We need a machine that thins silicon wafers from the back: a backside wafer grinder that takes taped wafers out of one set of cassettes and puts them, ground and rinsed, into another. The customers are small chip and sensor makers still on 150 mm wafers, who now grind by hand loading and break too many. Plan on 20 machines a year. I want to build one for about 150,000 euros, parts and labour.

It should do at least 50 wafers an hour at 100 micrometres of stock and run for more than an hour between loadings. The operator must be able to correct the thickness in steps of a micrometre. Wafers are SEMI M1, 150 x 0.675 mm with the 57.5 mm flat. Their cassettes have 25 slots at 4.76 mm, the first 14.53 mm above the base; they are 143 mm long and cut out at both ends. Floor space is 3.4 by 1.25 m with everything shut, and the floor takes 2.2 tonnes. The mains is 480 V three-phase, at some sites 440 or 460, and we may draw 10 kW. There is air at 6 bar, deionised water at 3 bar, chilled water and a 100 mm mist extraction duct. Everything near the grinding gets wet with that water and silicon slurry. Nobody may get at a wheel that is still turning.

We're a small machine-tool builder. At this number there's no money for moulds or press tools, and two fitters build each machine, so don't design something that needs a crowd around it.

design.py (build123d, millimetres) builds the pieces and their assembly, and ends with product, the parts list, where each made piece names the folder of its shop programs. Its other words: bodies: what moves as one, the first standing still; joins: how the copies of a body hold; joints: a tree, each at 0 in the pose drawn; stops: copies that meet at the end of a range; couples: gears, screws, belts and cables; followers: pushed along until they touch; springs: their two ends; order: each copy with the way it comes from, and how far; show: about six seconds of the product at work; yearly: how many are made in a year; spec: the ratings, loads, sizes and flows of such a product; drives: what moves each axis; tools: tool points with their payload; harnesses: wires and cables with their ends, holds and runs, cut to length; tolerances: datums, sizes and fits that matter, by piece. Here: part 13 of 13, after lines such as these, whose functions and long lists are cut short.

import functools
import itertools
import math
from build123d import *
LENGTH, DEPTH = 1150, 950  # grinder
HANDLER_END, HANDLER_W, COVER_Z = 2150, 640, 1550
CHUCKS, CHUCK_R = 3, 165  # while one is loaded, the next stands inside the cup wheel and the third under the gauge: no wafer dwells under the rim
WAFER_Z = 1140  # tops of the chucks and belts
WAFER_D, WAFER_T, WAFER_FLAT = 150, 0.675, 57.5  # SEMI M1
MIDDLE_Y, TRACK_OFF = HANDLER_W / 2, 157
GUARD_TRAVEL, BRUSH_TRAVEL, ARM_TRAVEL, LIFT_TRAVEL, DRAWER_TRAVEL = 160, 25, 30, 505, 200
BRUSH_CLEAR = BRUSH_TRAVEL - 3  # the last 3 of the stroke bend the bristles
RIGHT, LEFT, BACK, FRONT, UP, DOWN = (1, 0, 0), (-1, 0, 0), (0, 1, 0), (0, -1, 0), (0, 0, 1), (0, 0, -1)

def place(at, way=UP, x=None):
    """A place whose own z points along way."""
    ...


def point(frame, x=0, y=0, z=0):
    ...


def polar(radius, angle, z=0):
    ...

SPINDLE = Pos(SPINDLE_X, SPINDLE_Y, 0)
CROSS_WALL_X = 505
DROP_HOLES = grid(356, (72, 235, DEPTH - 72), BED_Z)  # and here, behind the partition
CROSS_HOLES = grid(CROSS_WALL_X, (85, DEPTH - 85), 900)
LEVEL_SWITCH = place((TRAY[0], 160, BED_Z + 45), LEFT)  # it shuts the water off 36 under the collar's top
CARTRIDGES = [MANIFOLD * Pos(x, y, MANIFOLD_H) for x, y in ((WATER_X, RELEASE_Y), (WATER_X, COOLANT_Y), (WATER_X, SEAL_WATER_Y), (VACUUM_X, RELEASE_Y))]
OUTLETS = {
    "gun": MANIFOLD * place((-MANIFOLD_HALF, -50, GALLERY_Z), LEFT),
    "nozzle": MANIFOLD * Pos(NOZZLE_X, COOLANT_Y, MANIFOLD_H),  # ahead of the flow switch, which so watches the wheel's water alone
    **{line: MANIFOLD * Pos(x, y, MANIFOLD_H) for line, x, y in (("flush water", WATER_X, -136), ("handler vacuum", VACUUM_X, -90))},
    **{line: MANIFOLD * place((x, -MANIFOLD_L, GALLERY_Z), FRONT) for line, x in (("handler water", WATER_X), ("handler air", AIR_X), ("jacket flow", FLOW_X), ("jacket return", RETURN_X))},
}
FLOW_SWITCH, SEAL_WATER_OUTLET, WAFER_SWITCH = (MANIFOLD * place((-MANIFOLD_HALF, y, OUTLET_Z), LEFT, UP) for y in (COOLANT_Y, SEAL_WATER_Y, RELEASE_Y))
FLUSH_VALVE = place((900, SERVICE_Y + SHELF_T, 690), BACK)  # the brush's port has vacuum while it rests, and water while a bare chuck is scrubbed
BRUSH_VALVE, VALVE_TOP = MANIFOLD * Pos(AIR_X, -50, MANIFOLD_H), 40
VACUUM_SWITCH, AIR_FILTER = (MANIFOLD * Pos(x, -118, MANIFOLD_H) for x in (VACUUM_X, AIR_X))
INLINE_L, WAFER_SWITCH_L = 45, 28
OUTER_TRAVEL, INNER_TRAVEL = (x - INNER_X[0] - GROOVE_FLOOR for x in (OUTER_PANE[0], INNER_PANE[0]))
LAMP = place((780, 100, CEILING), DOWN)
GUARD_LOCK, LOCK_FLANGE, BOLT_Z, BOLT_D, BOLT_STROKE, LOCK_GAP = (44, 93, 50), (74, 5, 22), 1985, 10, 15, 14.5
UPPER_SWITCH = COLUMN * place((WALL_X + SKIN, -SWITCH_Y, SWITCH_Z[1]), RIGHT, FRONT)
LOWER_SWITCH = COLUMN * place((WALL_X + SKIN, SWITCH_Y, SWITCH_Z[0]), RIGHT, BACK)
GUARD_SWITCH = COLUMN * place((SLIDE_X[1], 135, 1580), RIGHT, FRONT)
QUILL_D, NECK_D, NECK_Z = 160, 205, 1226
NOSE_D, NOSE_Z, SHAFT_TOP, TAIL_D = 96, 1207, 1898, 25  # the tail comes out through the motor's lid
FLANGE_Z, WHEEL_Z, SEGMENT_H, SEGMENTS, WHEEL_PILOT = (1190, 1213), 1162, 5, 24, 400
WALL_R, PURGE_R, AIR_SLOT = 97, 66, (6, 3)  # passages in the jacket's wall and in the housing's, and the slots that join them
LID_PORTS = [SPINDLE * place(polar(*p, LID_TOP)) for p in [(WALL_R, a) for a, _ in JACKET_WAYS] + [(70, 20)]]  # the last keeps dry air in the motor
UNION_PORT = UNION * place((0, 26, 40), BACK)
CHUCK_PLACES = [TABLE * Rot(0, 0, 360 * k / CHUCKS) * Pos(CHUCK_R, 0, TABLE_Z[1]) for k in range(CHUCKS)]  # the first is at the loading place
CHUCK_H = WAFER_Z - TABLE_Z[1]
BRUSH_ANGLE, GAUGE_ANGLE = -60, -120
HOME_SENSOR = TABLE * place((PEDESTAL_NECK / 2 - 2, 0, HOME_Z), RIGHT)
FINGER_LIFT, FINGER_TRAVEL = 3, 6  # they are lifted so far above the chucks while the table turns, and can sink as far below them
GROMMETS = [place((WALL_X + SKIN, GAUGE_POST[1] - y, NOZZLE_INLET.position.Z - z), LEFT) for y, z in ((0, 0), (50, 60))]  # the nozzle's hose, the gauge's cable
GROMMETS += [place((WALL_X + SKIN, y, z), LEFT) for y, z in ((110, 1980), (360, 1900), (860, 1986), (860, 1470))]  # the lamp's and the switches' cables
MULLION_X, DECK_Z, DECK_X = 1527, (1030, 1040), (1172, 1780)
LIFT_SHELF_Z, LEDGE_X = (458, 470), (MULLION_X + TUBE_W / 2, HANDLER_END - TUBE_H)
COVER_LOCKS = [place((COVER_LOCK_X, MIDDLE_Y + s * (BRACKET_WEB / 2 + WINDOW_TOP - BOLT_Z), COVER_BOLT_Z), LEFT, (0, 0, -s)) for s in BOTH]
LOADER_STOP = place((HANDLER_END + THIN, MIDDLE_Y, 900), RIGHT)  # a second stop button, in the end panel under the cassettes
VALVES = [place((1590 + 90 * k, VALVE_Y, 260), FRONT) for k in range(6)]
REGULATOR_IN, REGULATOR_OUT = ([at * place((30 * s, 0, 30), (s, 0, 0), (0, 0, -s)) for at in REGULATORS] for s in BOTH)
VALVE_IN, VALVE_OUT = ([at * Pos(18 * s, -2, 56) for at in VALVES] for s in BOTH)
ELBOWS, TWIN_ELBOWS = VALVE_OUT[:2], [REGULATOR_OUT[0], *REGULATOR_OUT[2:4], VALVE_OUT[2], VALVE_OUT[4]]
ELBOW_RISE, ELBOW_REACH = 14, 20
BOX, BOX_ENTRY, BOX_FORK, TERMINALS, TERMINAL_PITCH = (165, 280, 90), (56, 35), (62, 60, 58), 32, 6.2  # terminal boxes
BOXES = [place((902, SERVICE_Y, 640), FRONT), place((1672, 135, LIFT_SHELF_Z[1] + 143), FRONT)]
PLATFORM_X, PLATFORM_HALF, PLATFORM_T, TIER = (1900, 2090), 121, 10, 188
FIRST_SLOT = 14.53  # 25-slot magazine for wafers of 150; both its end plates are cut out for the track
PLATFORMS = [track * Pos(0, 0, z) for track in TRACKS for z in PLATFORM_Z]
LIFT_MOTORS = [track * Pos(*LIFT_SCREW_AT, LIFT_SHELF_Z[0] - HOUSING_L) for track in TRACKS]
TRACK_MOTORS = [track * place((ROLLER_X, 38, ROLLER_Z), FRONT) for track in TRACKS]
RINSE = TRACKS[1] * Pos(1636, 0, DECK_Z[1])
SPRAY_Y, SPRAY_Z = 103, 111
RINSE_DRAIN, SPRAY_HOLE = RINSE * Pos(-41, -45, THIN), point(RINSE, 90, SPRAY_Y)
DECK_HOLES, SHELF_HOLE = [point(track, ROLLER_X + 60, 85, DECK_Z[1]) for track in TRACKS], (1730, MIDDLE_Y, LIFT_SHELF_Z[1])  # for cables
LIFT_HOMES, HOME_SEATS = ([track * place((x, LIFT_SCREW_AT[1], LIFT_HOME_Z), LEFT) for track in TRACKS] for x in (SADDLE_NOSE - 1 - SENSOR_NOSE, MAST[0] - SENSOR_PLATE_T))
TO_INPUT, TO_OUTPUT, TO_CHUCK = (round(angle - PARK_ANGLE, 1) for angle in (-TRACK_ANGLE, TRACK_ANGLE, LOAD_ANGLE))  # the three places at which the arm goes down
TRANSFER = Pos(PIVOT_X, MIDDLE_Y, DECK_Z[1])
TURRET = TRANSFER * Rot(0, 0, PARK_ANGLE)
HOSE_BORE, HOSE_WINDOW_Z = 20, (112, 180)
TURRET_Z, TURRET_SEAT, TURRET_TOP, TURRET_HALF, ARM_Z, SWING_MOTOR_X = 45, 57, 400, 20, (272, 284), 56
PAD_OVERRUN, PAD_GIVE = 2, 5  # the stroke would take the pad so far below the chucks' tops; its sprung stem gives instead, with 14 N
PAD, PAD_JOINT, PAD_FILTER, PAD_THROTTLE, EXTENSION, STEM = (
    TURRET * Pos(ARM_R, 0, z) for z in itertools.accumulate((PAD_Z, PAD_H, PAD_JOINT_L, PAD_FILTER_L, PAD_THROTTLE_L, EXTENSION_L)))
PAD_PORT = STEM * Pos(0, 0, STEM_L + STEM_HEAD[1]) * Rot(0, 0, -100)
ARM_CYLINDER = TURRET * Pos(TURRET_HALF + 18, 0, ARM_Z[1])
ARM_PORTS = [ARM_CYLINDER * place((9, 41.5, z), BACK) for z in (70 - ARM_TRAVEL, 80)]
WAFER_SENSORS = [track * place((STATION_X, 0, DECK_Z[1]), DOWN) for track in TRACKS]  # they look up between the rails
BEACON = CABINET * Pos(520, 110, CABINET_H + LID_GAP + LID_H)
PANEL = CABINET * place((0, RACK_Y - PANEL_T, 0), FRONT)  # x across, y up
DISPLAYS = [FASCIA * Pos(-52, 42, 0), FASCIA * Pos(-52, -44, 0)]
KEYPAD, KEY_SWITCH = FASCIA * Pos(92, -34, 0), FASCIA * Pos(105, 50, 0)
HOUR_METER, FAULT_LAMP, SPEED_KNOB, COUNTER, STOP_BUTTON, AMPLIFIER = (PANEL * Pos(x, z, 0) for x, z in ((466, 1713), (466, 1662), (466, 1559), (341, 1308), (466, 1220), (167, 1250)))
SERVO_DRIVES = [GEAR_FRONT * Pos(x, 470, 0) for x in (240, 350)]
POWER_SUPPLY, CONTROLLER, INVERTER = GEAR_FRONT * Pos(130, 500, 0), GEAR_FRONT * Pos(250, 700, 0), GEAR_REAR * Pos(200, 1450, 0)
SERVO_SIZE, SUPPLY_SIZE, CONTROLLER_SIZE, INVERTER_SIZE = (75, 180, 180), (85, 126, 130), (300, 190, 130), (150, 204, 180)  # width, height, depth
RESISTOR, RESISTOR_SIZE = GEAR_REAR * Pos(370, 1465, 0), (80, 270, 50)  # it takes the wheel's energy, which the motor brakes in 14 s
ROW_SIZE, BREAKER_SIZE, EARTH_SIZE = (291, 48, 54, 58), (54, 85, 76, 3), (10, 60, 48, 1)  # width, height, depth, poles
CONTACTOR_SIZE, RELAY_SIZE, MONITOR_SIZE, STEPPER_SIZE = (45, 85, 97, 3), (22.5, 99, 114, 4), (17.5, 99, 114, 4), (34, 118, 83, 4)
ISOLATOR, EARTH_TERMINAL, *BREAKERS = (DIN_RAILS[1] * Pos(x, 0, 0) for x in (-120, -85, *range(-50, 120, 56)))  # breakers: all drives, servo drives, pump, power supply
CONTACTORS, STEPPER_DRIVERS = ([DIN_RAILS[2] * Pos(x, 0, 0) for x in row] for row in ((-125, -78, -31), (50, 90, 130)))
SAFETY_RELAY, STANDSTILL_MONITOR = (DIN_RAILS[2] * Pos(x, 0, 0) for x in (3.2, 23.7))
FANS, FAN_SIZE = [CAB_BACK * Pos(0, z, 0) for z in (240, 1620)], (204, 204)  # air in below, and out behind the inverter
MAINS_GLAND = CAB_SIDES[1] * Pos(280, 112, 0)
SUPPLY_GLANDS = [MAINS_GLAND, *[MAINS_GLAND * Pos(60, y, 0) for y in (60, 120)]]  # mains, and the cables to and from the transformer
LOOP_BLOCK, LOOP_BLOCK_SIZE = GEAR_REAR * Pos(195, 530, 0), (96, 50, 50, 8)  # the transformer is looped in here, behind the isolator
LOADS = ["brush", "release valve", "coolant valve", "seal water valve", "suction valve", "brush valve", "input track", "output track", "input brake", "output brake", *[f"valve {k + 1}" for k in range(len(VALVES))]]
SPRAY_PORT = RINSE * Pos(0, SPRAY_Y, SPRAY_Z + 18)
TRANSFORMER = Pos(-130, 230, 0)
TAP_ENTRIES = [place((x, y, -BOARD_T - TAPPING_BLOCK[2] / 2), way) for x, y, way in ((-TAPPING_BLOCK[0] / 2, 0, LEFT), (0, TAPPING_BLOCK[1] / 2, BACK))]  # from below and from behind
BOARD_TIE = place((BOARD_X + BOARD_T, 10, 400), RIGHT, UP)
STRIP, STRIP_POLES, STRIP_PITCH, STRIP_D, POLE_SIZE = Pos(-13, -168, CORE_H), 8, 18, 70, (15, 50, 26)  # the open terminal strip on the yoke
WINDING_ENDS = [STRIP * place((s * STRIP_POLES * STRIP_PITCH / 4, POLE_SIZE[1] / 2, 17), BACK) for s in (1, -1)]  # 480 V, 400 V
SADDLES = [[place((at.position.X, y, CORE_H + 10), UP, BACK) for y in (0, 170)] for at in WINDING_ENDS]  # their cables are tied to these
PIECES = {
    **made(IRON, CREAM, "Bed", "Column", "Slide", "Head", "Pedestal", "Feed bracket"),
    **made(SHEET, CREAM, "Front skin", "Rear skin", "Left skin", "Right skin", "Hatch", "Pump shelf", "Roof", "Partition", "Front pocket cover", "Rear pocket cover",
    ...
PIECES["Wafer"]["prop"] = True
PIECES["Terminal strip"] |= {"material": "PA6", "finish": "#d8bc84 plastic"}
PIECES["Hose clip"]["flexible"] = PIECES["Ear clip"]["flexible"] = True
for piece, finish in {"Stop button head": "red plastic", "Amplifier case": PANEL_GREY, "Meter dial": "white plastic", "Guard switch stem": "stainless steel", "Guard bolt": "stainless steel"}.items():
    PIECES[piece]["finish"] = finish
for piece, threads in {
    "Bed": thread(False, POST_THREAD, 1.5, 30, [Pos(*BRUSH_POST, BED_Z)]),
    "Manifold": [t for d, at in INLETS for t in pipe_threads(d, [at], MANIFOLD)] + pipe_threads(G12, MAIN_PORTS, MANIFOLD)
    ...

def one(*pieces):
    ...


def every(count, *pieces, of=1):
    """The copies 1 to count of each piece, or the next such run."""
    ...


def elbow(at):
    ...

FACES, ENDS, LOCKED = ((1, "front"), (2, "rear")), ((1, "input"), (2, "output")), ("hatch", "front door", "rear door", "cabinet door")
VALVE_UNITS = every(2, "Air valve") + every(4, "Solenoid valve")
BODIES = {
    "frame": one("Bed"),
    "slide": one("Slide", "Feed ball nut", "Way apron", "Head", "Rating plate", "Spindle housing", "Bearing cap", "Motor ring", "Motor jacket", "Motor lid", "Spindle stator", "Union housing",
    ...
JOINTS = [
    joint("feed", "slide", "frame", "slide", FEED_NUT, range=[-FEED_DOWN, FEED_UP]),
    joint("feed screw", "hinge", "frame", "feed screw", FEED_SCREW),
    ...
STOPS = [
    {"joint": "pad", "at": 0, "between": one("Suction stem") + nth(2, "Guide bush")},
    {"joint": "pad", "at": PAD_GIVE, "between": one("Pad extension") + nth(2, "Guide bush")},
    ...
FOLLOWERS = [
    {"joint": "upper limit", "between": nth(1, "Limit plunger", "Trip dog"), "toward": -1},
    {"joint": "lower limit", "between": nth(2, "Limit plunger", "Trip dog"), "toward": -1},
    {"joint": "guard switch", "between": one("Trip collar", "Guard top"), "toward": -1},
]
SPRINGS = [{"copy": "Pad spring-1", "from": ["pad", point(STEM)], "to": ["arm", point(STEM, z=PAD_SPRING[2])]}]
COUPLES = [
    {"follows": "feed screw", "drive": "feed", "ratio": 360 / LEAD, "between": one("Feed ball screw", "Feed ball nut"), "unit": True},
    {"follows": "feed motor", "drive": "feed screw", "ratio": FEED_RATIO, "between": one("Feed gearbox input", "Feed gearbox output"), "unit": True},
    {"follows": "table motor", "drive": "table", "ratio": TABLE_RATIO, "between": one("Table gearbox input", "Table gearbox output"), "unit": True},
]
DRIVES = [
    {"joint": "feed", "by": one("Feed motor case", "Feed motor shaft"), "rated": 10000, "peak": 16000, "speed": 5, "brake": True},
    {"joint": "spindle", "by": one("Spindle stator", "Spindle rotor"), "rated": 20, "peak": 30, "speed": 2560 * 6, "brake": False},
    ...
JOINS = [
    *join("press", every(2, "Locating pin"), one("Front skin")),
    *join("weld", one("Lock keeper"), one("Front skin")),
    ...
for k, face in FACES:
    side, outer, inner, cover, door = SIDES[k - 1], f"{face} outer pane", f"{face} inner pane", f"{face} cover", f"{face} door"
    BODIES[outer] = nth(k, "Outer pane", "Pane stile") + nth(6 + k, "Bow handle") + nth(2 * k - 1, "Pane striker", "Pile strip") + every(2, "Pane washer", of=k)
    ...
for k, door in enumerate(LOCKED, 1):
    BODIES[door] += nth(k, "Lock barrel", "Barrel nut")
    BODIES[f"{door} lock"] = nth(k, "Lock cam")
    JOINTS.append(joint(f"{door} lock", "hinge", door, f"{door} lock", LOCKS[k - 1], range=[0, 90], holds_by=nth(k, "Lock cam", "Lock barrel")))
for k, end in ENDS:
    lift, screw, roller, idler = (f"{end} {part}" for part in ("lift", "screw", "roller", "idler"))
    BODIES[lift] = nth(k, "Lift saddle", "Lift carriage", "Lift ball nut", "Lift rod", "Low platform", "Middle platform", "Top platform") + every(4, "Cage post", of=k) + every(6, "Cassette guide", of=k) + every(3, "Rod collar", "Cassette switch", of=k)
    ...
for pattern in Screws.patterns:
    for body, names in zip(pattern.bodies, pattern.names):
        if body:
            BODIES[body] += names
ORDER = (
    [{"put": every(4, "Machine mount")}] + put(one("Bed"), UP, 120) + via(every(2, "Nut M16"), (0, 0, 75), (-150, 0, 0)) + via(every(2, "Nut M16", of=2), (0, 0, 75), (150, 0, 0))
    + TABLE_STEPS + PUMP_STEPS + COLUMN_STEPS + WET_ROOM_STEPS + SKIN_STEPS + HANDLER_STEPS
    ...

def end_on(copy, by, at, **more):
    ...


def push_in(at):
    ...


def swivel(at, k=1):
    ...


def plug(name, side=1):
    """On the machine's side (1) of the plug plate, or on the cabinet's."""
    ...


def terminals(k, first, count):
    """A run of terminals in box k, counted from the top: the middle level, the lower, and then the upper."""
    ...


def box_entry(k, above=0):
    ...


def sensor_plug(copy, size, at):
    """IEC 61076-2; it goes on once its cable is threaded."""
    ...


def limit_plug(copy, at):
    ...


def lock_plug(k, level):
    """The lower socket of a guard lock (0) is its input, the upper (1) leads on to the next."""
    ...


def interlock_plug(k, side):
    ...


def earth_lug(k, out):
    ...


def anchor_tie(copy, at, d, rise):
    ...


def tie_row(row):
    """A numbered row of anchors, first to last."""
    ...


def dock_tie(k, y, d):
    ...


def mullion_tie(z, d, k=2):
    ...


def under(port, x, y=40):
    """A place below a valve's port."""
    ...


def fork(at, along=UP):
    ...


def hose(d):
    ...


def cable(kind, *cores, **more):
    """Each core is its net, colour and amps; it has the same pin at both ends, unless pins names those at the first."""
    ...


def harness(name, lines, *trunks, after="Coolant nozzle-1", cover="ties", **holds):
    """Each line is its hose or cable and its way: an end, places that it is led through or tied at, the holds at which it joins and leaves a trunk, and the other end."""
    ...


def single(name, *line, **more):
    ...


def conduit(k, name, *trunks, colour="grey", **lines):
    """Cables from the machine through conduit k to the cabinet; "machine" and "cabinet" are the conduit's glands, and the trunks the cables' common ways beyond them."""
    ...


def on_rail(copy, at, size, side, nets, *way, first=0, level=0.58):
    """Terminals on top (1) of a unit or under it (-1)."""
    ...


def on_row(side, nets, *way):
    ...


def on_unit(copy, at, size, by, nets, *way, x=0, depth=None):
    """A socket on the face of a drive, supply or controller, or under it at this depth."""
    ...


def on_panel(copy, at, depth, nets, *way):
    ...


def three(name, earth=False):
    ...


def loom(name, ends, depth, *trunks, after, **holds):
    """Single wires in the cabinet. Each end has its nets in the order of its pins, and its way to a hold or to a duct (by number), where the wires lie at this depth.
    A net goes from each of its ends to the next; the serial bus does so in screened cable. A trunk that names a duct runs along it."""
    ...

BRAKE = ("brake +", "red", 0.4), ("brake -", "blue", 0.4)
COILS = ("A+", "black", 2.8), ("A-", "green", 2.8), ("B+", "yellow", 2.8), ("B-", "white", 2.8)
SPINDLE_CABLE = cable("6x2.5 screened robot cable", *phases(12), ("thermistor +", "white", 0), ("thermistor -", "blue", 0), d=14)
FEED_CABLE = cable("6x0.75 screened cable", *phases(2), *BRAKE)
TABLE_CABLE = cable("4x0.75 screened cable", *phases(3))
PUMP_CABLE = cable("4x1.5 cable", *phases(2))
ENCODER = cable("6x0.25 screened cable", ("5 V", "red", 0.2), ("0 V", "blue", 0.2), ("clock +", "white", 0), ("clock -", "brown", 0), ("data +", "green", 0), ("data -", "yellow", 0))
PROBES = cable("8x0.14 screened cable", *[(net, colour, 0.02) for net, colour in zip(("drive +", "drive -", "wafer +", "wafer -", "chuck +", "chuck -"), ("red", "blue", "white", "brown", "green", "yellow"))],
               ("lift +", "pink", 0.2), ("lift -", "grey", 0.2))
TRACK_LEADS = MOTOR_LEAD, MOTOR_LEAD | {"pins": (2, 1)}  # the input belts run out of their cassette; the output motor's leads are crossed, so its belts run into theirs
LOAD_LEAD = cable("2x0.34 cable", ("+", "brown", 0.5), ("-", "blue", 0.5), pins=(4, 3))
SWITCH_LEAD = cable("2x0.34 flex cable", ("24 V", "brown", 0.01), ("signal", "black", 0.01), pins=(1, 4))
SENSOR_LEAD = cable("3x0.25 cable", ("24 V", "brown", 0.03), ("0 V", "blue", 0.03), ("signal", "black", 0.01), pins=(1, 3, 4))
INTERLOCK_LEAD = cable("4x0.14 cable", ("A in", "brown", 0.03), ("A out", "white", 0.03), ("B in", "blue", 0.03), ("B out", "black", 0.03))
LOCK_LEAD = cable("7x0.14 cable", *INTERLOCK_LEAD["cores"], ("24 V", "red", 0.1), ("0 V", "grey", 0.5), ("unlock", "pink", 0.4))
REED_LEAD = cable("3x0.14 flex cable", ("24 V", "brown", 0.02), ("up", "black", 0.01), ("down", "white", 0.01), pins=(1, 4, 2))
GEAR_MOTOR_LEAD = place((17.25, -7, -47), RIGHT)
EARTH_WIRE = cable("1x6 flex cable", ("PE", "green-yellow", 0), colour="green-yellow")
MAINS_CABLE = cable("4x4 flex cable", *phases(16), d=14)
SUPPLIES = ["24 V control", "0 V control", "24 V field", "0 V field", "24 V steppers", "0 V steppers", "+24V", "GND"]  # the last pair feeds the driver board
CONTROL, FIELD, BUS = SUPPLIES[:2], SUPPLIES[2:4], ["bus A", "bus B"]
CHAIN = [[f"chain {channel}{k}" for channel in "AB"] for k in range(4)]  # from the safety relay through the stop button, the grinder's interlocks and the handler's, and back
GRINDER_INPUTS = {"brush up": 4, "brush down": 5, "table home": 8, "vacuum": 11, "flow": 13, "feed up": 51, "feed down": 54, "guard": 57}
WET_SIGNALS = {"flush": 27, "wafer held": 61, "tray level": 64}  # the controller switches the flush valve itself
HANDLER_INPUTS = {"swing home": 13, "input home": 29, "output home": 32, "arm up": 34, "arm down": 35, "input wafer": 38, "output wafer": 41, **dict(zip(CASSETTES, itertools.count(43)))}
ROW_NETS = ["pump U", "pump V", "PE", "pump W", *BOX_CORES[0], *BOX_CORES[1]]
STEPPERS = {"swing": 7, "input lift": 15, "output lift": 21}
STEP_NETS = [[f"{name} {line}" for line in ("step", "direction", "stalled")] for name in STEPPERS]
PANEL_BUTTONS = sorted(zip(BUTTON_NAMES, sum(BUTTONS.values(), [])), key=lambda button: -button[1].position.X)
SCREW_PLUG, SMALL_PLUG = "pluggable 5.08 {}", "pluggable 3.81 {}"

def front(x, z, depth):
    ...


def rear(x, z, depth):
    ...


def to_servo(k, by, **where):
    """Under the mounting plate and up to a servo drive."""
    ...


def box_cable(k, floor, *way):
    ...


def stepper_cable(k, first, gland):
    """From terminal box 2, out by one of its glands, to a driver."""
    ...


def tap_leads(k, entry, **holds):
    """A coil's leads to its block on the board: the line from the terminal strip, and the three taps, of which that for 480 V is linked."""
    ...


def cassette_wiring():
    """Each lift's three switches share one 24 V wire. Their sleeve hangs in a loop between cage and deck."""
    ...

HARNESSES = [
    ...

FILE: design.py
    harness("Grinder signals", {
        "table home": (SENSOR_LEAD, sensor_plug("Home sensor-1", 12, HOME_SENSOR * Pos(0, 0, 25)), "entry", terminals(1, 6, 3)),
        "vacuum": (SENSOR_LEAD, sensor_plug("Vacuum switch-1", 8, VACUUM_SWITCH * Pos(0, 0, 60)), "manifold", "entry", terminals(1, 9, 3)),
        "flow": (SWITCH_LEAD, sensor_plug("Flow switch-1", 8, FLOW_SWITCH * place((40, 0, INLINE_L / 2), RIGHT)), "manifold", "entry", terminals(1, 12, 2)),
        "wafer held": (SENSOR_LEAD, sensor_plug("Wafer switch-1", 8, WAFER_SWITCH * place((40, 0, WAFER_SWITCH_L / 2), RIGHT)), "manifold", "inside", terminals(1, 59, 3)),
        "tray level": (SENSOR_LEAD, sensor_plug("Level switch-1", 8, LEVEL_SWITCH * Pos(0, 0, 32)), (300, 130, 1180), "front lip 4", "inside", terminals(1, 62, 3)),
        "flush valve": (LOAD_LEAD, sensor_plug("Flush valve-1", 8, FLUSH_VALVE * place((45, -25, 18), FRONT)), "entry", "inside", terminals(1, 27, 2)),
        **{f"{name} valve": (LOAD_LEAD, sensor_plug(f"Cartridge valve-{k}", 8, CARTRIDGES[k - 1] * Pos(0, 0, 58)), "manifold", "inside", terminals(1, 13 + 2 * k, 2)) for k, name in enumerate(("release", "coolant", "seal water", "suction"), 1)},
        "brush valve": (LOAD_LEAD, sensor_plug("Brush valve-1", 8, BRUSH_VALVE * Pos(40, 0, VALVE_TOP - 3)), "manifold", "inside", terminals(1, 23, 2)),
        "lamp": (LOAD_LEAD, sensor_plug("Lamp-1", 12, LAMP * place((-165, 0, 82), LEFT)), point(GROMMETS[2]), "front lip 1", "inside", terminals(1, 25, 2)),
        "front panes": (LOCK_LEAD, lock_plug(1, 0), "front lip 1", "entry", terminals(1, 33, 7)),
        "rear panes": (LOCK_LEAD, lock_plug(3, 0), "rear lip 1", "entry", terminals(1, 41, 7)),
        "feed up": (SWITCH_LEAD, limit_plug("Limit switch-1", UPPER_SWITCH), point(GROMMETS[3]), "limit mount", "front lip 1", "inside", terminals(1, 50, 2)),
        "feed down": (SWITCH_LEAD, limit_plug("Limit switch-2", LOWER_SWITCH), point(GROMMETS[5]), "rear lip 3", "inside", terminals(1, 53, 2)),
        "guard": (SWITCH_LEAD, limit_plug("Guard switch-1", GUARD_SWITCH), (520, 830, 1790), "guard mount", point(GROMMETS[5]), "rear lip 3", "inside", terminals(1, 56, 2))},
        [*tie_row("rear lip"), DROP_HOLES[2], CROSS_HOLES[1], "rear corner", "cross wall"], ["manifold", "cross wall", "front corner", "ceiling", "entry", "inside"],
        [*tie_row("front lip"), DROP_HOLES[0], CROSS_HOLES[0], "ceiling"],
        manifold=fork((690, 850, 610), (-0.3, -0.5, 0.8)), entry=fork(box_entry(1, 12), DOWN), inside=fork(point(BOXES[0], *BOX_FORK), DOWN)),
    harness("Handler supplies", {name: (hose(8), push_in(OUTLETS[f"handler {name}"]), "bed", "dock", *way, swivel(port)) for name, port, way in (
        ("air", REGULATOR_IN[0], []), ("water", REGULATOR_IN[4], [(1215, 70, 450)]), ("vacuum", VALVE_IN[2], [(1450, 160, 90), under(VALVE_IN[2], -60)]))},
        ["bed", "supplies", (1075, 540, 330), (LENGTH, 440, 330), "dock"], after="@arm", bed=fork((800, 670, 360), (0.9, -0.4, 0)), dock=dock_tie(1, 300, 20)),
    *[single(name, hose(8), swivel(source, k), *way, swivel(sink, j), after="@arm") for name, source, k, sink, j, *way in (
        ("Fine air", REGULATOR_OUT[0], 1, REGULATOR_IN[1], 1, (1352, 40, 350)),
        ("Arm air", REGULATOR_OUT[0], 2, REGULATOR_IN[2], 1, (1340, 80, 330), "arm air", (1195, 95, 215), (1205, 80, 135)),
        ("Blowing air", REGULATOR_OUT[1], 1, REGULATOR_IN[3], 1, (1470, 40, 280), (1410, 45, 150)),
        *[(f"Valve {k + 1} air", REGULATOR_OUT[2 + k // 3], 1 + (k in (0, 3)), VALVE_IN[k], 1, (MULLION_X, 65 + 10 * k, 120 - 10 * k), under(VALVE_IN[k], -25, 20 * k)) for k in (0, 1, 3, 5)],
        ("Spray water", REGULATOR_OUT[4], 1, VALVE_IN[4], 1, (1420, 135, 700), "spray water", "spray valve", under(VALVE_IN[4], -50)),
        ("Pad release", VALVE_OUT[3], 1, VALVE_OUT[2], 2),
        ("Drying air", VALVE_OUT[5], 1, VALVE_OUT[4], 2))],
    single("Spray", hose(8), swivel(VALVE_OUT[4]), (1950, 130, 130), "low", "high", SPRAY_HOLE, point(RINSE, 45, SPRAY_Y, SPRAY_Z + 95), push_in(SPRAY_PORT), after="@arm", low=mullion_tie(420, 8), high=mullion_tie(760, 8)),
    single("Rinse drain", hose(12), end_on("Tray outlet-1", "fitting", RINSE_DRAIN * place((0, 0, -34), DOWN)), (1470, 520, 600), "mullion", {"by": "open", "at": (MULLION_X, 590, 20), "out": UP}, after="@arm", mullion=mullion_tie(250, 12)),
    harness("Arm lines", {
        **{f"arm {name}": (hose(4), swivel(ELBOWS[k]), "valves", "turret", end_on("Arm cylinder-1", "fitting", ARM_PORTS[k])) for k, name in enumerate(("up", "down"))},
        "pad": (hose(8), swivel(VALVE_OUT[2]), under(VALVE_OUT[2], -50), "valves", "turret", point(TURRET, 60, 70, 295),
                end_on(elbow(PAD_PORT), "fitting", PAD_PORT * place((0, -ELBOW_REACH, ELBOW_RISE), FRONT))),
        "arm switches": (REED_LEAD, sensor_plug("Arm cylinder-1", 8, ARM_CYLINDER * place((-8, 41.5, 60), BACK)), "turret", "valves", "arm switches", (1535, 160, 470), (1700, 190, 810), box_entry(2, 70), box_entry(2, -10), terminals(2, 33, 3))},
        ["valves", "dock", (1200, 280, 300), point(TRANSFER, z=-200), point(TURRET, z=HOSE_WINDOW_Z[0]), point(TURRET, 28, 0, HOSE_WINDOW_Z[1] - 22), "turret"], after="@arm", cover="grey spiral",
        valves=fork((1480, 190, 150), (-0.95, 0.3, 0)), dock=dock_tie(1, 200, 14)),
    harness("Handler cables", {
        **{f"{side} lift": (cable("6x0.5 cable", *COILS, *BRAKE), end_on(f"Lift motor case-{k}", "Micro-Fit 2x3", LIFT_MOTORS[k - 1] * place((-28.2, 0, -80), LEFT), row=BACK), "shelf", "inside", terminals(2, 9 + 6 * k, 6)) for k, side in ENDS},
        **{f"{side} home": (SENSOR_LEAD, sensor_plug(f"Home sensor-{k + 1}", 12, LIFT_HOMES[k - 1] * Pos(0, 0, 25)), "deck", "inside", terminals(2, 24 + 3 * k, 3)) for k, side in ENDS},
        **{f"{side} track": (TRACK_LEADS[k - 1], end_on(f"Gear motor case-{k}", "solder", TRACK_MOTORS[k - 1] * GEAR_MOTOR_LEAD), DECK_HOLES[k - 1], "deck", "entry", terminals(2, 2 * k, 2)) for k, side in ENDS},
        **{f"{side} wafer": (SENSOR_LEAD, sensor_plug(f"Wafer sensor-{k}", 12, WAFER_SENSORS[k - 1] * Pos(0, 0, 25)), "deck", "entry", terminals(2, 33 + 3 * k, 3)) for k, side in ENDS},
        "swing": (cable("7x0.5 cable", *COILS, ("24 V", "brown", 0.02), ("0 V", "blue", 0.02), ("home", "grey", 0.02)), end_on("Swing table case-1", "Micro-Fit 2x4", TRANSFER * place((SWING_MOTOR_X + 21, 0, -140), RIGHT), row=BACK), "deck", "entry", terminals(2, 7, 7)),
        "doors": (INTERLOCK_LEAD, interlock_plug(3, -1), "deck", "inside", terminals(2, 49, 4)),
        "covers": (LOCK_LEAD, lock_plug(5, 0), point(COVER_LOCKS[0], 10, -90, -110), "end bar", "end frame", (LENGTH + 11, 80, DECK_Z[1]), "dock", "deck", "inside", terminals(2, 78, 7)),
        "loader stop": (INTERLOCK_LEAD, end_on("Stop button body-2", "solder", LOADER_STOP * place((0, 0, -47), DOWN), row=BACK, pitch=4), "end panel", (HANDLER_END - 40, MIDDLE_Y, 430), "shelf", "inside", terminals(2, 86, 4)),
        **{f"valve {k}": (LOAD_LEAD, sensor_plug(VALVE_UNITS[k - 1], 8, at * place((0, 90, 29), BACK)), point(at, -40, 148, 29), ("corner", *tie_row("coils"))[k // 2], "inside", terminals(2, 51 + 2 * k, 2)) for k, at in enumerate(VALVES, 1)}},
        ["shelf", SHELF_HOLE, "mast", (1750, 200, 830), "entry"], ["deck", "entry", "inside"], [*tie_row("coils")[::-1], "corner", (1560, 95, 800), "entry"], after="@arm",
        shelf=fork((*SHELF_HOLE[:2], LIFT_SHELF_Z[0] - 40)), deck=fork((1500, 280, 880), (0.8, -0.6, 0)), entry=fork(box_entry(2, 12), DOWN), inside=fork(point(BOXES[1], *BOX_FORK), DOWN),
        corner=fork((1532, 95, 480)), dock=dock_tie(2, 160, 6)),
    cassette_wiring(),
    conduit(1, "Spindle conduit", spindle=(SPINDLE_CABLE, {**plug("spindle", -1), "exit": UP}, "machine", "cabinet", *tie_row("spindle tray"), on_unit("Inverter-1", INVERTER, INVERTER_SIZE, "ferrule", [], depth=140)[0])),
    conduit(2, "Feed conduit", feed=(FEED_CABLE, plug("feed", -1), "machine", "cabinet", "feed floor", *to_servo(1, SCREW_PLUG.format(6), depth=135))),
    conduit(3, "Table conduit", table=(TABLE_CABLE, plug("table", -1), "machine", "cabinet", "table floor", *to_servo(2, SCREW_PLUG.format(4), depth=135))),
    conduit(4, "Encoder conduit", ["cabinet", "encoders floor"],
            **{name: (ENCODER, plug(name, -1), "machine", "encoders floor", *to_servo(k, "D-sub 9")) for k, name in enumerate(("feed encoder", "table encoder"), 1)}),
    conduit(5, "Pump conduit", pump=(PUMP_CABLE, plug("pump", -1), "machine", "cabinet", "pump floor", on_row(-1, ROW_NETS[:4])[0]), earth=(EARTH_WIRE, earth_lug(0, FRONT), "machine", "cabinet", earth_lug(1, UP))),
    conduit(6, "Gauge conduit", gauge=(PROBES, plug("gauge", -1), "machine", "cabinet", "gauge plate", *tie_row("gauge plate"), rear(120, 1275, 20),
                                       end_on("Amplifier case-1", "D-sub 9", AMPLIFIER * place((-30, 20, -160), DOWN), row=RIGHT, fitted_in_place=True))),
    conduit(7, "Grinder conduit", colour="orange", grinder=box_cable(1, "grinder floor", (720, 150, 860), "beside separator", (CROSS_WALL_X, 140, 610))),
    conduit(8, "Stepper conduit", ["steppers bay", (LENGTH, 190, 600), "steppers right", "steppers left", "machine"], ["cabinet", "steppers plate 1"],
            **{name: stepper_cable(k, first, gland) for k, ((name, first), gland) in enumerate(zip(STEPPERS.items(), (2, 4, 5)), 1)}),
    conduit(9, "Handler conduit", handler=box_cable(2, "handler floor", (1500, 170, 710), "handler bay", (LENGTH, 190, 560), "handler right", "handler left")),
    single("Mains", MAINS_CABLE, {"by": "open", "at": point(TRANSFORMER, 80, 800, 8), "out": FRONT}, "gland", *tie_row("supply tray"), rear(470, 1190, 200),
           {**on_rail("Isolator-1", ISOLATOR, BREAKER_SIZE, 1, three("line", True))[0], "out": (0, 0.6, 0.8)}, after="@cabinet", gland={"by": "Cable gland-3", "at": point(MAINS_GLAND, z=8), "along": LEFT}),
    *[single(name, MAINS_CABLE, end_on("Terminal strip-1", "ferrule", TRANSFORMER * WINDING_ENDS[k], row=RIGHT, pitch=STRIP_PITCH), "front saddle", "rear saddle", point(TRANSFORMER, 40 - 60 * k, 450, 220),
             "gland", on_rail("Loop block-1", LOOP_BLOCK, LOOP_BLOCK_SIZE, -1, three(name, True), first=4 * (1 - k))[0], after="@cabinet",
             gland={"by": f"Cable gland-{k + 4}", "at": point(SUPPLY_GLANDS[k + 1], z=8), "along": LEFT},
             **{f"{face} saddle": anchor_tie("Transformer core-1", TRANSFORMER * SADDLES[k][n - 1], MAINS_CABLE["d"], 0.5) for n, face in FACES})
      for k, name in enumerate(("Primary", "Supply"))],
    tap_leads(1, TAP_ENTRIES[0]),
    tap_leads(2, TAP_ENTRIES[1]),
    tap_leads(3, TAP_ENTRIES[1], board=anchor_tie("Tapping board-1", TRANSFORMER * BOARD_TIE, 10, 0.5)),
    single("Frame earth", EARTH_WIRE, on_rail("Earth terminal-1", EARTH_TERMINAL, EARTH_SIZE, 1, ["PE"])[0], rear(385, 1180, 150), earth_lug(2, UP), after="@switchgear"),
    loom("Power", {
        "isolator": on_rail("Isolator-1", ISOLATOR, BREAKER_SIZE, -1, ["line U", "line V", "PE", "line W"], 4),
        "earth": on_rail("Earth terminal-1", EARTH_TERMINAL, EARTH_SIZE, -1, ["PE"], 4),
        **{f"loop {net}": on_rail("Loop block-1", LOOP_BLOCK, LOOP_BLOCK_SIZE, 1, [f"{net} U", f"{net} V", "PE", f"{net} W"], 6, first=4 * k) for k, net in enumerate(("mains", "line"))},
        **{f"breaker {k} {('in', 'out')[i]}": on_rail(f"Circuit breaker-{k}", BREAKERS[k - 1], BREAKER_SIZE, 1 - 2 * i, three(pair[i]), 5 - i)
           for k, pair in enumerate((("mains", "drives"), ("second contactor", "servos"), ("mains", "pump breaker"), ("mains", "supply")), 1) for i in range(2)},
        **{f"contactor {k} {('in', 'out')[i]}": on_rail(f"Contactor-{k}", CONTACTORS[k - 1], CONTACTOR_SIZE, 1 - 2 * i, three(pair[i]), 4 + 2 * i)
           for k, pair in enumerate((("drives", "first contactor"), ("second contactor", "first contactor"), ("pump breaker", "pump")), 1) for i in range(2)},
        "inverter": on_unit("Inverter-1", INVERTER, INVERTER_SIZE, "ferrule", three("second contactor", True), 5, depth=58),
        "chopper": on_unit("Inverter-1", INVERTER, INVERTER_SIZE, "ferrule", ["chopper +", "chopper -", *three("spindle")], 5, x=50, depth=80),
        "resistor": on_unit("Braking resistor-1", RESISTOR, RESISTOR_SIZE, "ferrule", ["chopper +", "chopper -"], 5, depth=35),
        "monitor": on_rail("Standstill monitor-1", STANDSTILL_MONITOR, MONITOR_SIZE, -1, three("spindle"), 6),
        **{f"servo {k}": on_unit(f"Servo drive-{k}", SERVO_DRIVES[k - 1], SERVO_SIZE, "ferrule", three("servos", True), 1, depth=58) for k in (2, 1)},
        "supply": on_unit("Power supply-1", POWER_SUPPLY, SUPPLY_SIZE, "ferrule", three("supply", True), 1, depth=58),
        "row": on_row(1, ROW_NETS[:4], 1)},
        56, ["middle", rear(530, 1200, 70), 5], ["middle", "low", *tie_row("power plate"), rear(470, 125, 20), front(455, 125, 50), front(455, 290, 56), 1], ["middle", 4], ["low", 6], after="@switchgear",
        middle=fork(rear(530, 1010, 70), DOWN), low=fork(rear(530, 730, 70), DOWN)),
    loom("Control", {
        "supply": on_unit("Power supply-1", POWER_SUPPLY, SUPPLY_SIZE, SCREW_PLUG, SUPPLIES, 1, depth=30),
        **{f"row {k + 1}": on_row(1, ROW_NETS[k:k + 14], 1) for k in range(4, len(ROW_NETS), 14)},
        **{f"servo {k}": on_unit(f"Servo drive-{k}", SERVO_DRIVES[k - 1], SERVO_SIZE, SMALL_PLUG, [*CONTROL, "safe", *BUS], 1, depth=30) for k in (1, 2)},
        "controller": on_unit("Controller-1", CONTROLLER, CONTROLLER_SIZE, SMALL_PLUG, CONTROL + BUS, "rack", x=125),
        "buttons": on_unit("Controller-1", CONTROLLER, CONTROLLER_SIZE, "D-sub 37", [f"{part} {k + 1}" for k in range(len(PANEL_BUTTONS)) for part in ("button", "lamp")], "rack", x=-105),
        "field": on_unit("Controller-1", CONTROLLER, CONTROLLER_SIZE, "D-sub 37", [*[f"{load} on" for load in LOADS], *GRINDER_INPUTS, *HANDLER_INPUTS], "rack", x=-20),
        "drives": on_unit("Controller-1", CONTROLLER, CONTROLLER_SIZE, "D-sub 25", [*sum(STEP_NETS, []), "safe", "pump on", "key", "count", "counted", "running", "fault", "beacon", "at size", "open panes", *WET_SIGNALS], "rack", x=60),
        **{f"board {k}": ({"board": "Driver board-1", "ref": f"J{k}", "out": FRONT, "keyed": "coding pins"}, nets, "board")
           for k, nets in enumerate((SUPPLIES[6:], *[[load + tail for load in bank] for tail in (" on", "") for bank in (LOADS[:8], LOADS[8:])]), 1)},
        **{f"coil {k}": on_rail(f"Contactor-{k}", CONTACTORS[k - 1], CONTACTOR_SIZE, 1, nets, 4, level=0.3)
           for k, nets in enumerate((["safe", CONTROL[1], "dropped 0", "dropped 1"], ["safe", CONTROL[1], "dropped 1", "dropped 2"], ["pump on", CONTROL[1]]), 1)},
        "relay": on_rail("Safety relay-1", SAFETY_RELAY, RELAY_SIZE, 1, [*CONTROL, "safe", "dropped 0", "dropped 2"], 4, level=0.3),
        "chain": on_rail("Safety relay-1", SAFETY_RELAY, RELAY_SIZE, -1, CHAIN[0] + CHAIN[3], 6, level=0.3),
        "monitor": on_rail("Standstill monitor-1", STANDSTILL_MONITOR, MONITOR_SIZE, 1, [*CONTROL, "open panes", "unlock"], 4, level=0.3),
        **{f"stepper {k}": on_rail(f"Stepper driver-{k}", STEPPER_DRIVERS[k - 1], STEPPER_SIZE, 1, SUPPLIES[4:6] + STEP_NETS[k - 1] + ["safe"], 4, level=0.4) for k in (1, 2, 3)},
        **{f"fan {k}": (end_on(f"Filter fan-{k}", "Mini-Fit 2x1", FANS[k - 1] * place((0, 60, -50), BACK), row=RIGHT), CONTROL, f"fan tray {k}", rear(500, z, 260), hold) for k, z, hold in ((1, 660, "low"), (2, 1450, "top"))},
        "inverter": on_unit("Inverter-1", INVERTER, INVERTER_SIZE, SMALL_PLUG, ["safe", CONTROL[1], *BUS, "10 V", "speed", "speed 0 V"], 5, x=25, depth=30),
        "beacon": (end_on("Beacon-1", "ferrule", BEACON * place((0, 0, 0), DOWN), row=RIGHT, pitch=4), ["beacon", CONTROL[1]], "column"),
        "hours": on_panel("Hour meter-1", HOUR_METER, 50, ["running", CONTROL[1]], "column"),
        "fault": on_panel("Fault lamp-1", FAULT_LAMP, 45, ["fault", CONTROL[1]], "column"),
        "speed": on_panel("Speed knob-1", SPEED_KNOB, 30, ["10 V", "speed", "speed 0 V"], "column"),
        "key": on_panel("Key switch-1", KEY_SWITCH, 40, [CONTROL[0], "key"], "fascia"),
        "keypad": on_panel("Keypad-1", KEYPAD, 20, CONTROL + BUS, "fascia"),
        "status": on_panel("Status display-1", DISPLAYS[0], 40, CONTROL + BUS, "fascia"),
        "thickness": on_panel("Thickness display-1", DISPLAYS[1], 40, CONTROL + BUS, "fascia"),
        "stop": on_panel("Stop button body-1", STOP_BUTTON, 47, sorted(CHAIN[0] + CHAIN[1]), "panel"),  # channel A through contact 1-2, channel B through 3-4
        "counter": on_panel("Preset counter-1", COUNTER, 90, [*CONTROL, "count", "counted"], "panel"),
        "amplifier": (end_on("Amplifier case-1", SMALL_PLUG.format(5), AMPLIFIER * place((45, 50, -160), DOWN), row=RIGHT), [*CONTROL, *BUS, "at size"], "panel"),
        **{f"button {k + 1}": on_panel(copy, at, 45, [*CONTROL, f"button {k + 1}", f"lamp {k + 1}"], f"buttons {k // 6 + 1}") for k, (copy, at) in enumerate(PANEL_BUTTONS)}},
        28, ["buttons 3", "buttons 2", "buttons 1", "panel", "column", front(500, 1660, 0), rear(505, 1600, 20), "control plate 1", "top", "control plate 2", "middle", "low", 6], ["fascia", "column"], ["top", 5], ["middle", 4],
        ["middle", front(498, 905, 0), "window", front(455, 350, 28), 1], ["window", "board", "rack"], after="@control panel",
        **{f"buttons {k + 1}": fork(point(PANEL, x, 1394, -125), RIGHT) for k, x in enumerate((385, 270, 150))},
        fascia=fork(point(PANEL, 300, 1620, -125), RIGHT),
        **{name: fork(rear(500, z, 28), DOWN) for name, z in (("top", 1270), ("middle", 1010), ("low", 730))},
        window=fork(front(455, 860, 30), DOWN), board=fork(front(340, 880, 110), LEFT), rack=fork(front(280, 790, 220), DOWN)),
]
GRIND = WAFER_Z + WAFER_T + SEGMENT_H - WHEEL_Z  # the feed at which the wheel meets the wafer

product = {
    "name": "Cassette-to-cassette wafer back grinder",
    "yearly": 20,
    "pieces": PIECES,
    "bodies": BODIES,
    "joins": JOINS,
    "joints": JOINTS,
    "stops": STOPS,
    "couples": COUPLES,
    "followers": FOLLOWERS,
    "springs": SPRINGS,
    "drives": DRIVES,
    "tools": [{"on": "Chuck-1", "at": point(CHUCK_PLACES[0], z=CHUCK_H), "payload_kg": 0.2}, {"on": "Suction pad-1", "at": point(PAD), "payload_kg": 0.1},
              *[{"on": f"Middle platform-{k}", "at": point(PLATFORMS[3 * k - 2], sum(PLATFORM_X) / 2), "payload_kg": 3} for k, _ in ENDS]],
    "tolerances": {"together": [["Bed", "Column"]]},
    "harnesses": HARNESSES,
    "order": ORDER,

    "show": [
        {"move": {"guard": -GUARD_TRAVEL, "input lift": -FIRST_SLOT - TIER, "input roller": 720, "swing": TO_INPUT}, "seconds": 1.2},
        {"move": {"arm lift": -ARM_TRAVEL, "pad": PAD_OVERRUN, "spindle": 360}, "seconds": 0.3},
        {"move": {"arm lift": 0, "pad": 0, "spindle": 900}, "seconds": 0.3},
        {"move": {"feed": GRIND, "spindle": 1620, "table": 40, "swing": 90}, "seconds": 0.6},
        {"move": {"spindle": 3600, "table": 360 + GAUGE_ANGLE, "output lift": -FIRST_SLOT - 2 * TIER}, "seconds": 1.3, "steady": True},
        {"move": {"feed": 25, "spindle": 4140, "chuck finger": -FINGER_LIFT, "wafer finger": WAFER_T - FINGER_LIFT}, "seconds": 0.4},
        {"move": {"spindle": 4320, "chuck finger": 0, "wafer finger": 0, "brush lift": WAFER_T - BRUSH_CLEAR}, "seconds": 0.3},
        {"move": {"table": 360, "brush": 720, "swing": TO_CHUCK}, "seconds": 0.7},
        {"move": {"arm lift": -ARM_TRAVEL, "pad": PAD_OVERRUN + WAFER_T, "brush lift": 0}, "seconds": 0.3},
        {"move": {"arm lift": 0, "pad": 0}, "seconds": 0.3},
        {"move": {"swing": TO_OUTPUT, "output roller": -720}, "seconds": 0.6},
        {"move": {"front outer pane bolt": BOLT_STROKE, "front inner pane bolt": BOLT_STROKE}, "seconds": 0.2},
        {"move": {"front outer pane": OUTER_TRAVEL}, "seconds": 0.5},
    ],
    "spec": {
        "size": [3035, 1125, 2115],
        "grams": 1950000,
        "wafer": WAFER_D, "rpm": 2560, "volts": 400, "watts": 8000, "bar": 6,
        "mates": [["Chuck-1", "wafer chuck 150", point(CHUCK_PLACES[0], z=CHUCK_H), UP], ["Suction pad-1", "wafer chuck 150", point(PAD), DOWN], ["Wafer-1", "wafer 150"], ["Control panel-1", "rack 19"],
                  ["Manifold-1", "G1/2"], ["Manifold-1", "G1/4"]],
        "flows": [
            {"of": "water", "bar": 3, "in": point(UNION_PORT, z=15), "out": point(SPINDLE, *polar(16, 30, FLANGE_Z[0] - 9)), "bore": 2.5},
            {"of": "water", "bar": 3, "in": point(LID_PORTS[0], z=15), "out": point(LID_PORTS[2], z=15), "bore": 3},
            {"of": "air", "bar": 1, "in": point(LID_PORTS[1], z=15), "out": point(SPINDLE, NOSE_D / 2 + 2, 0, NECK_Z - AIR_SLOT[1] / 2), "bore": 2.5},
        ],
        "meets": ["deionised water", "silicon slurry"],
        "wetted": one("Spindle shaft", "Tray", "Tray collar", "Drain pipe", "Table", "Distributor", "Wheel flange", "Wheel body", "Rinse tray", "Rinse hood", "Spray bar", "Suction pad") + every(2, "Splash skirt") + every(CHUCKS, "Chuck", "Porous plate"),
    },
}
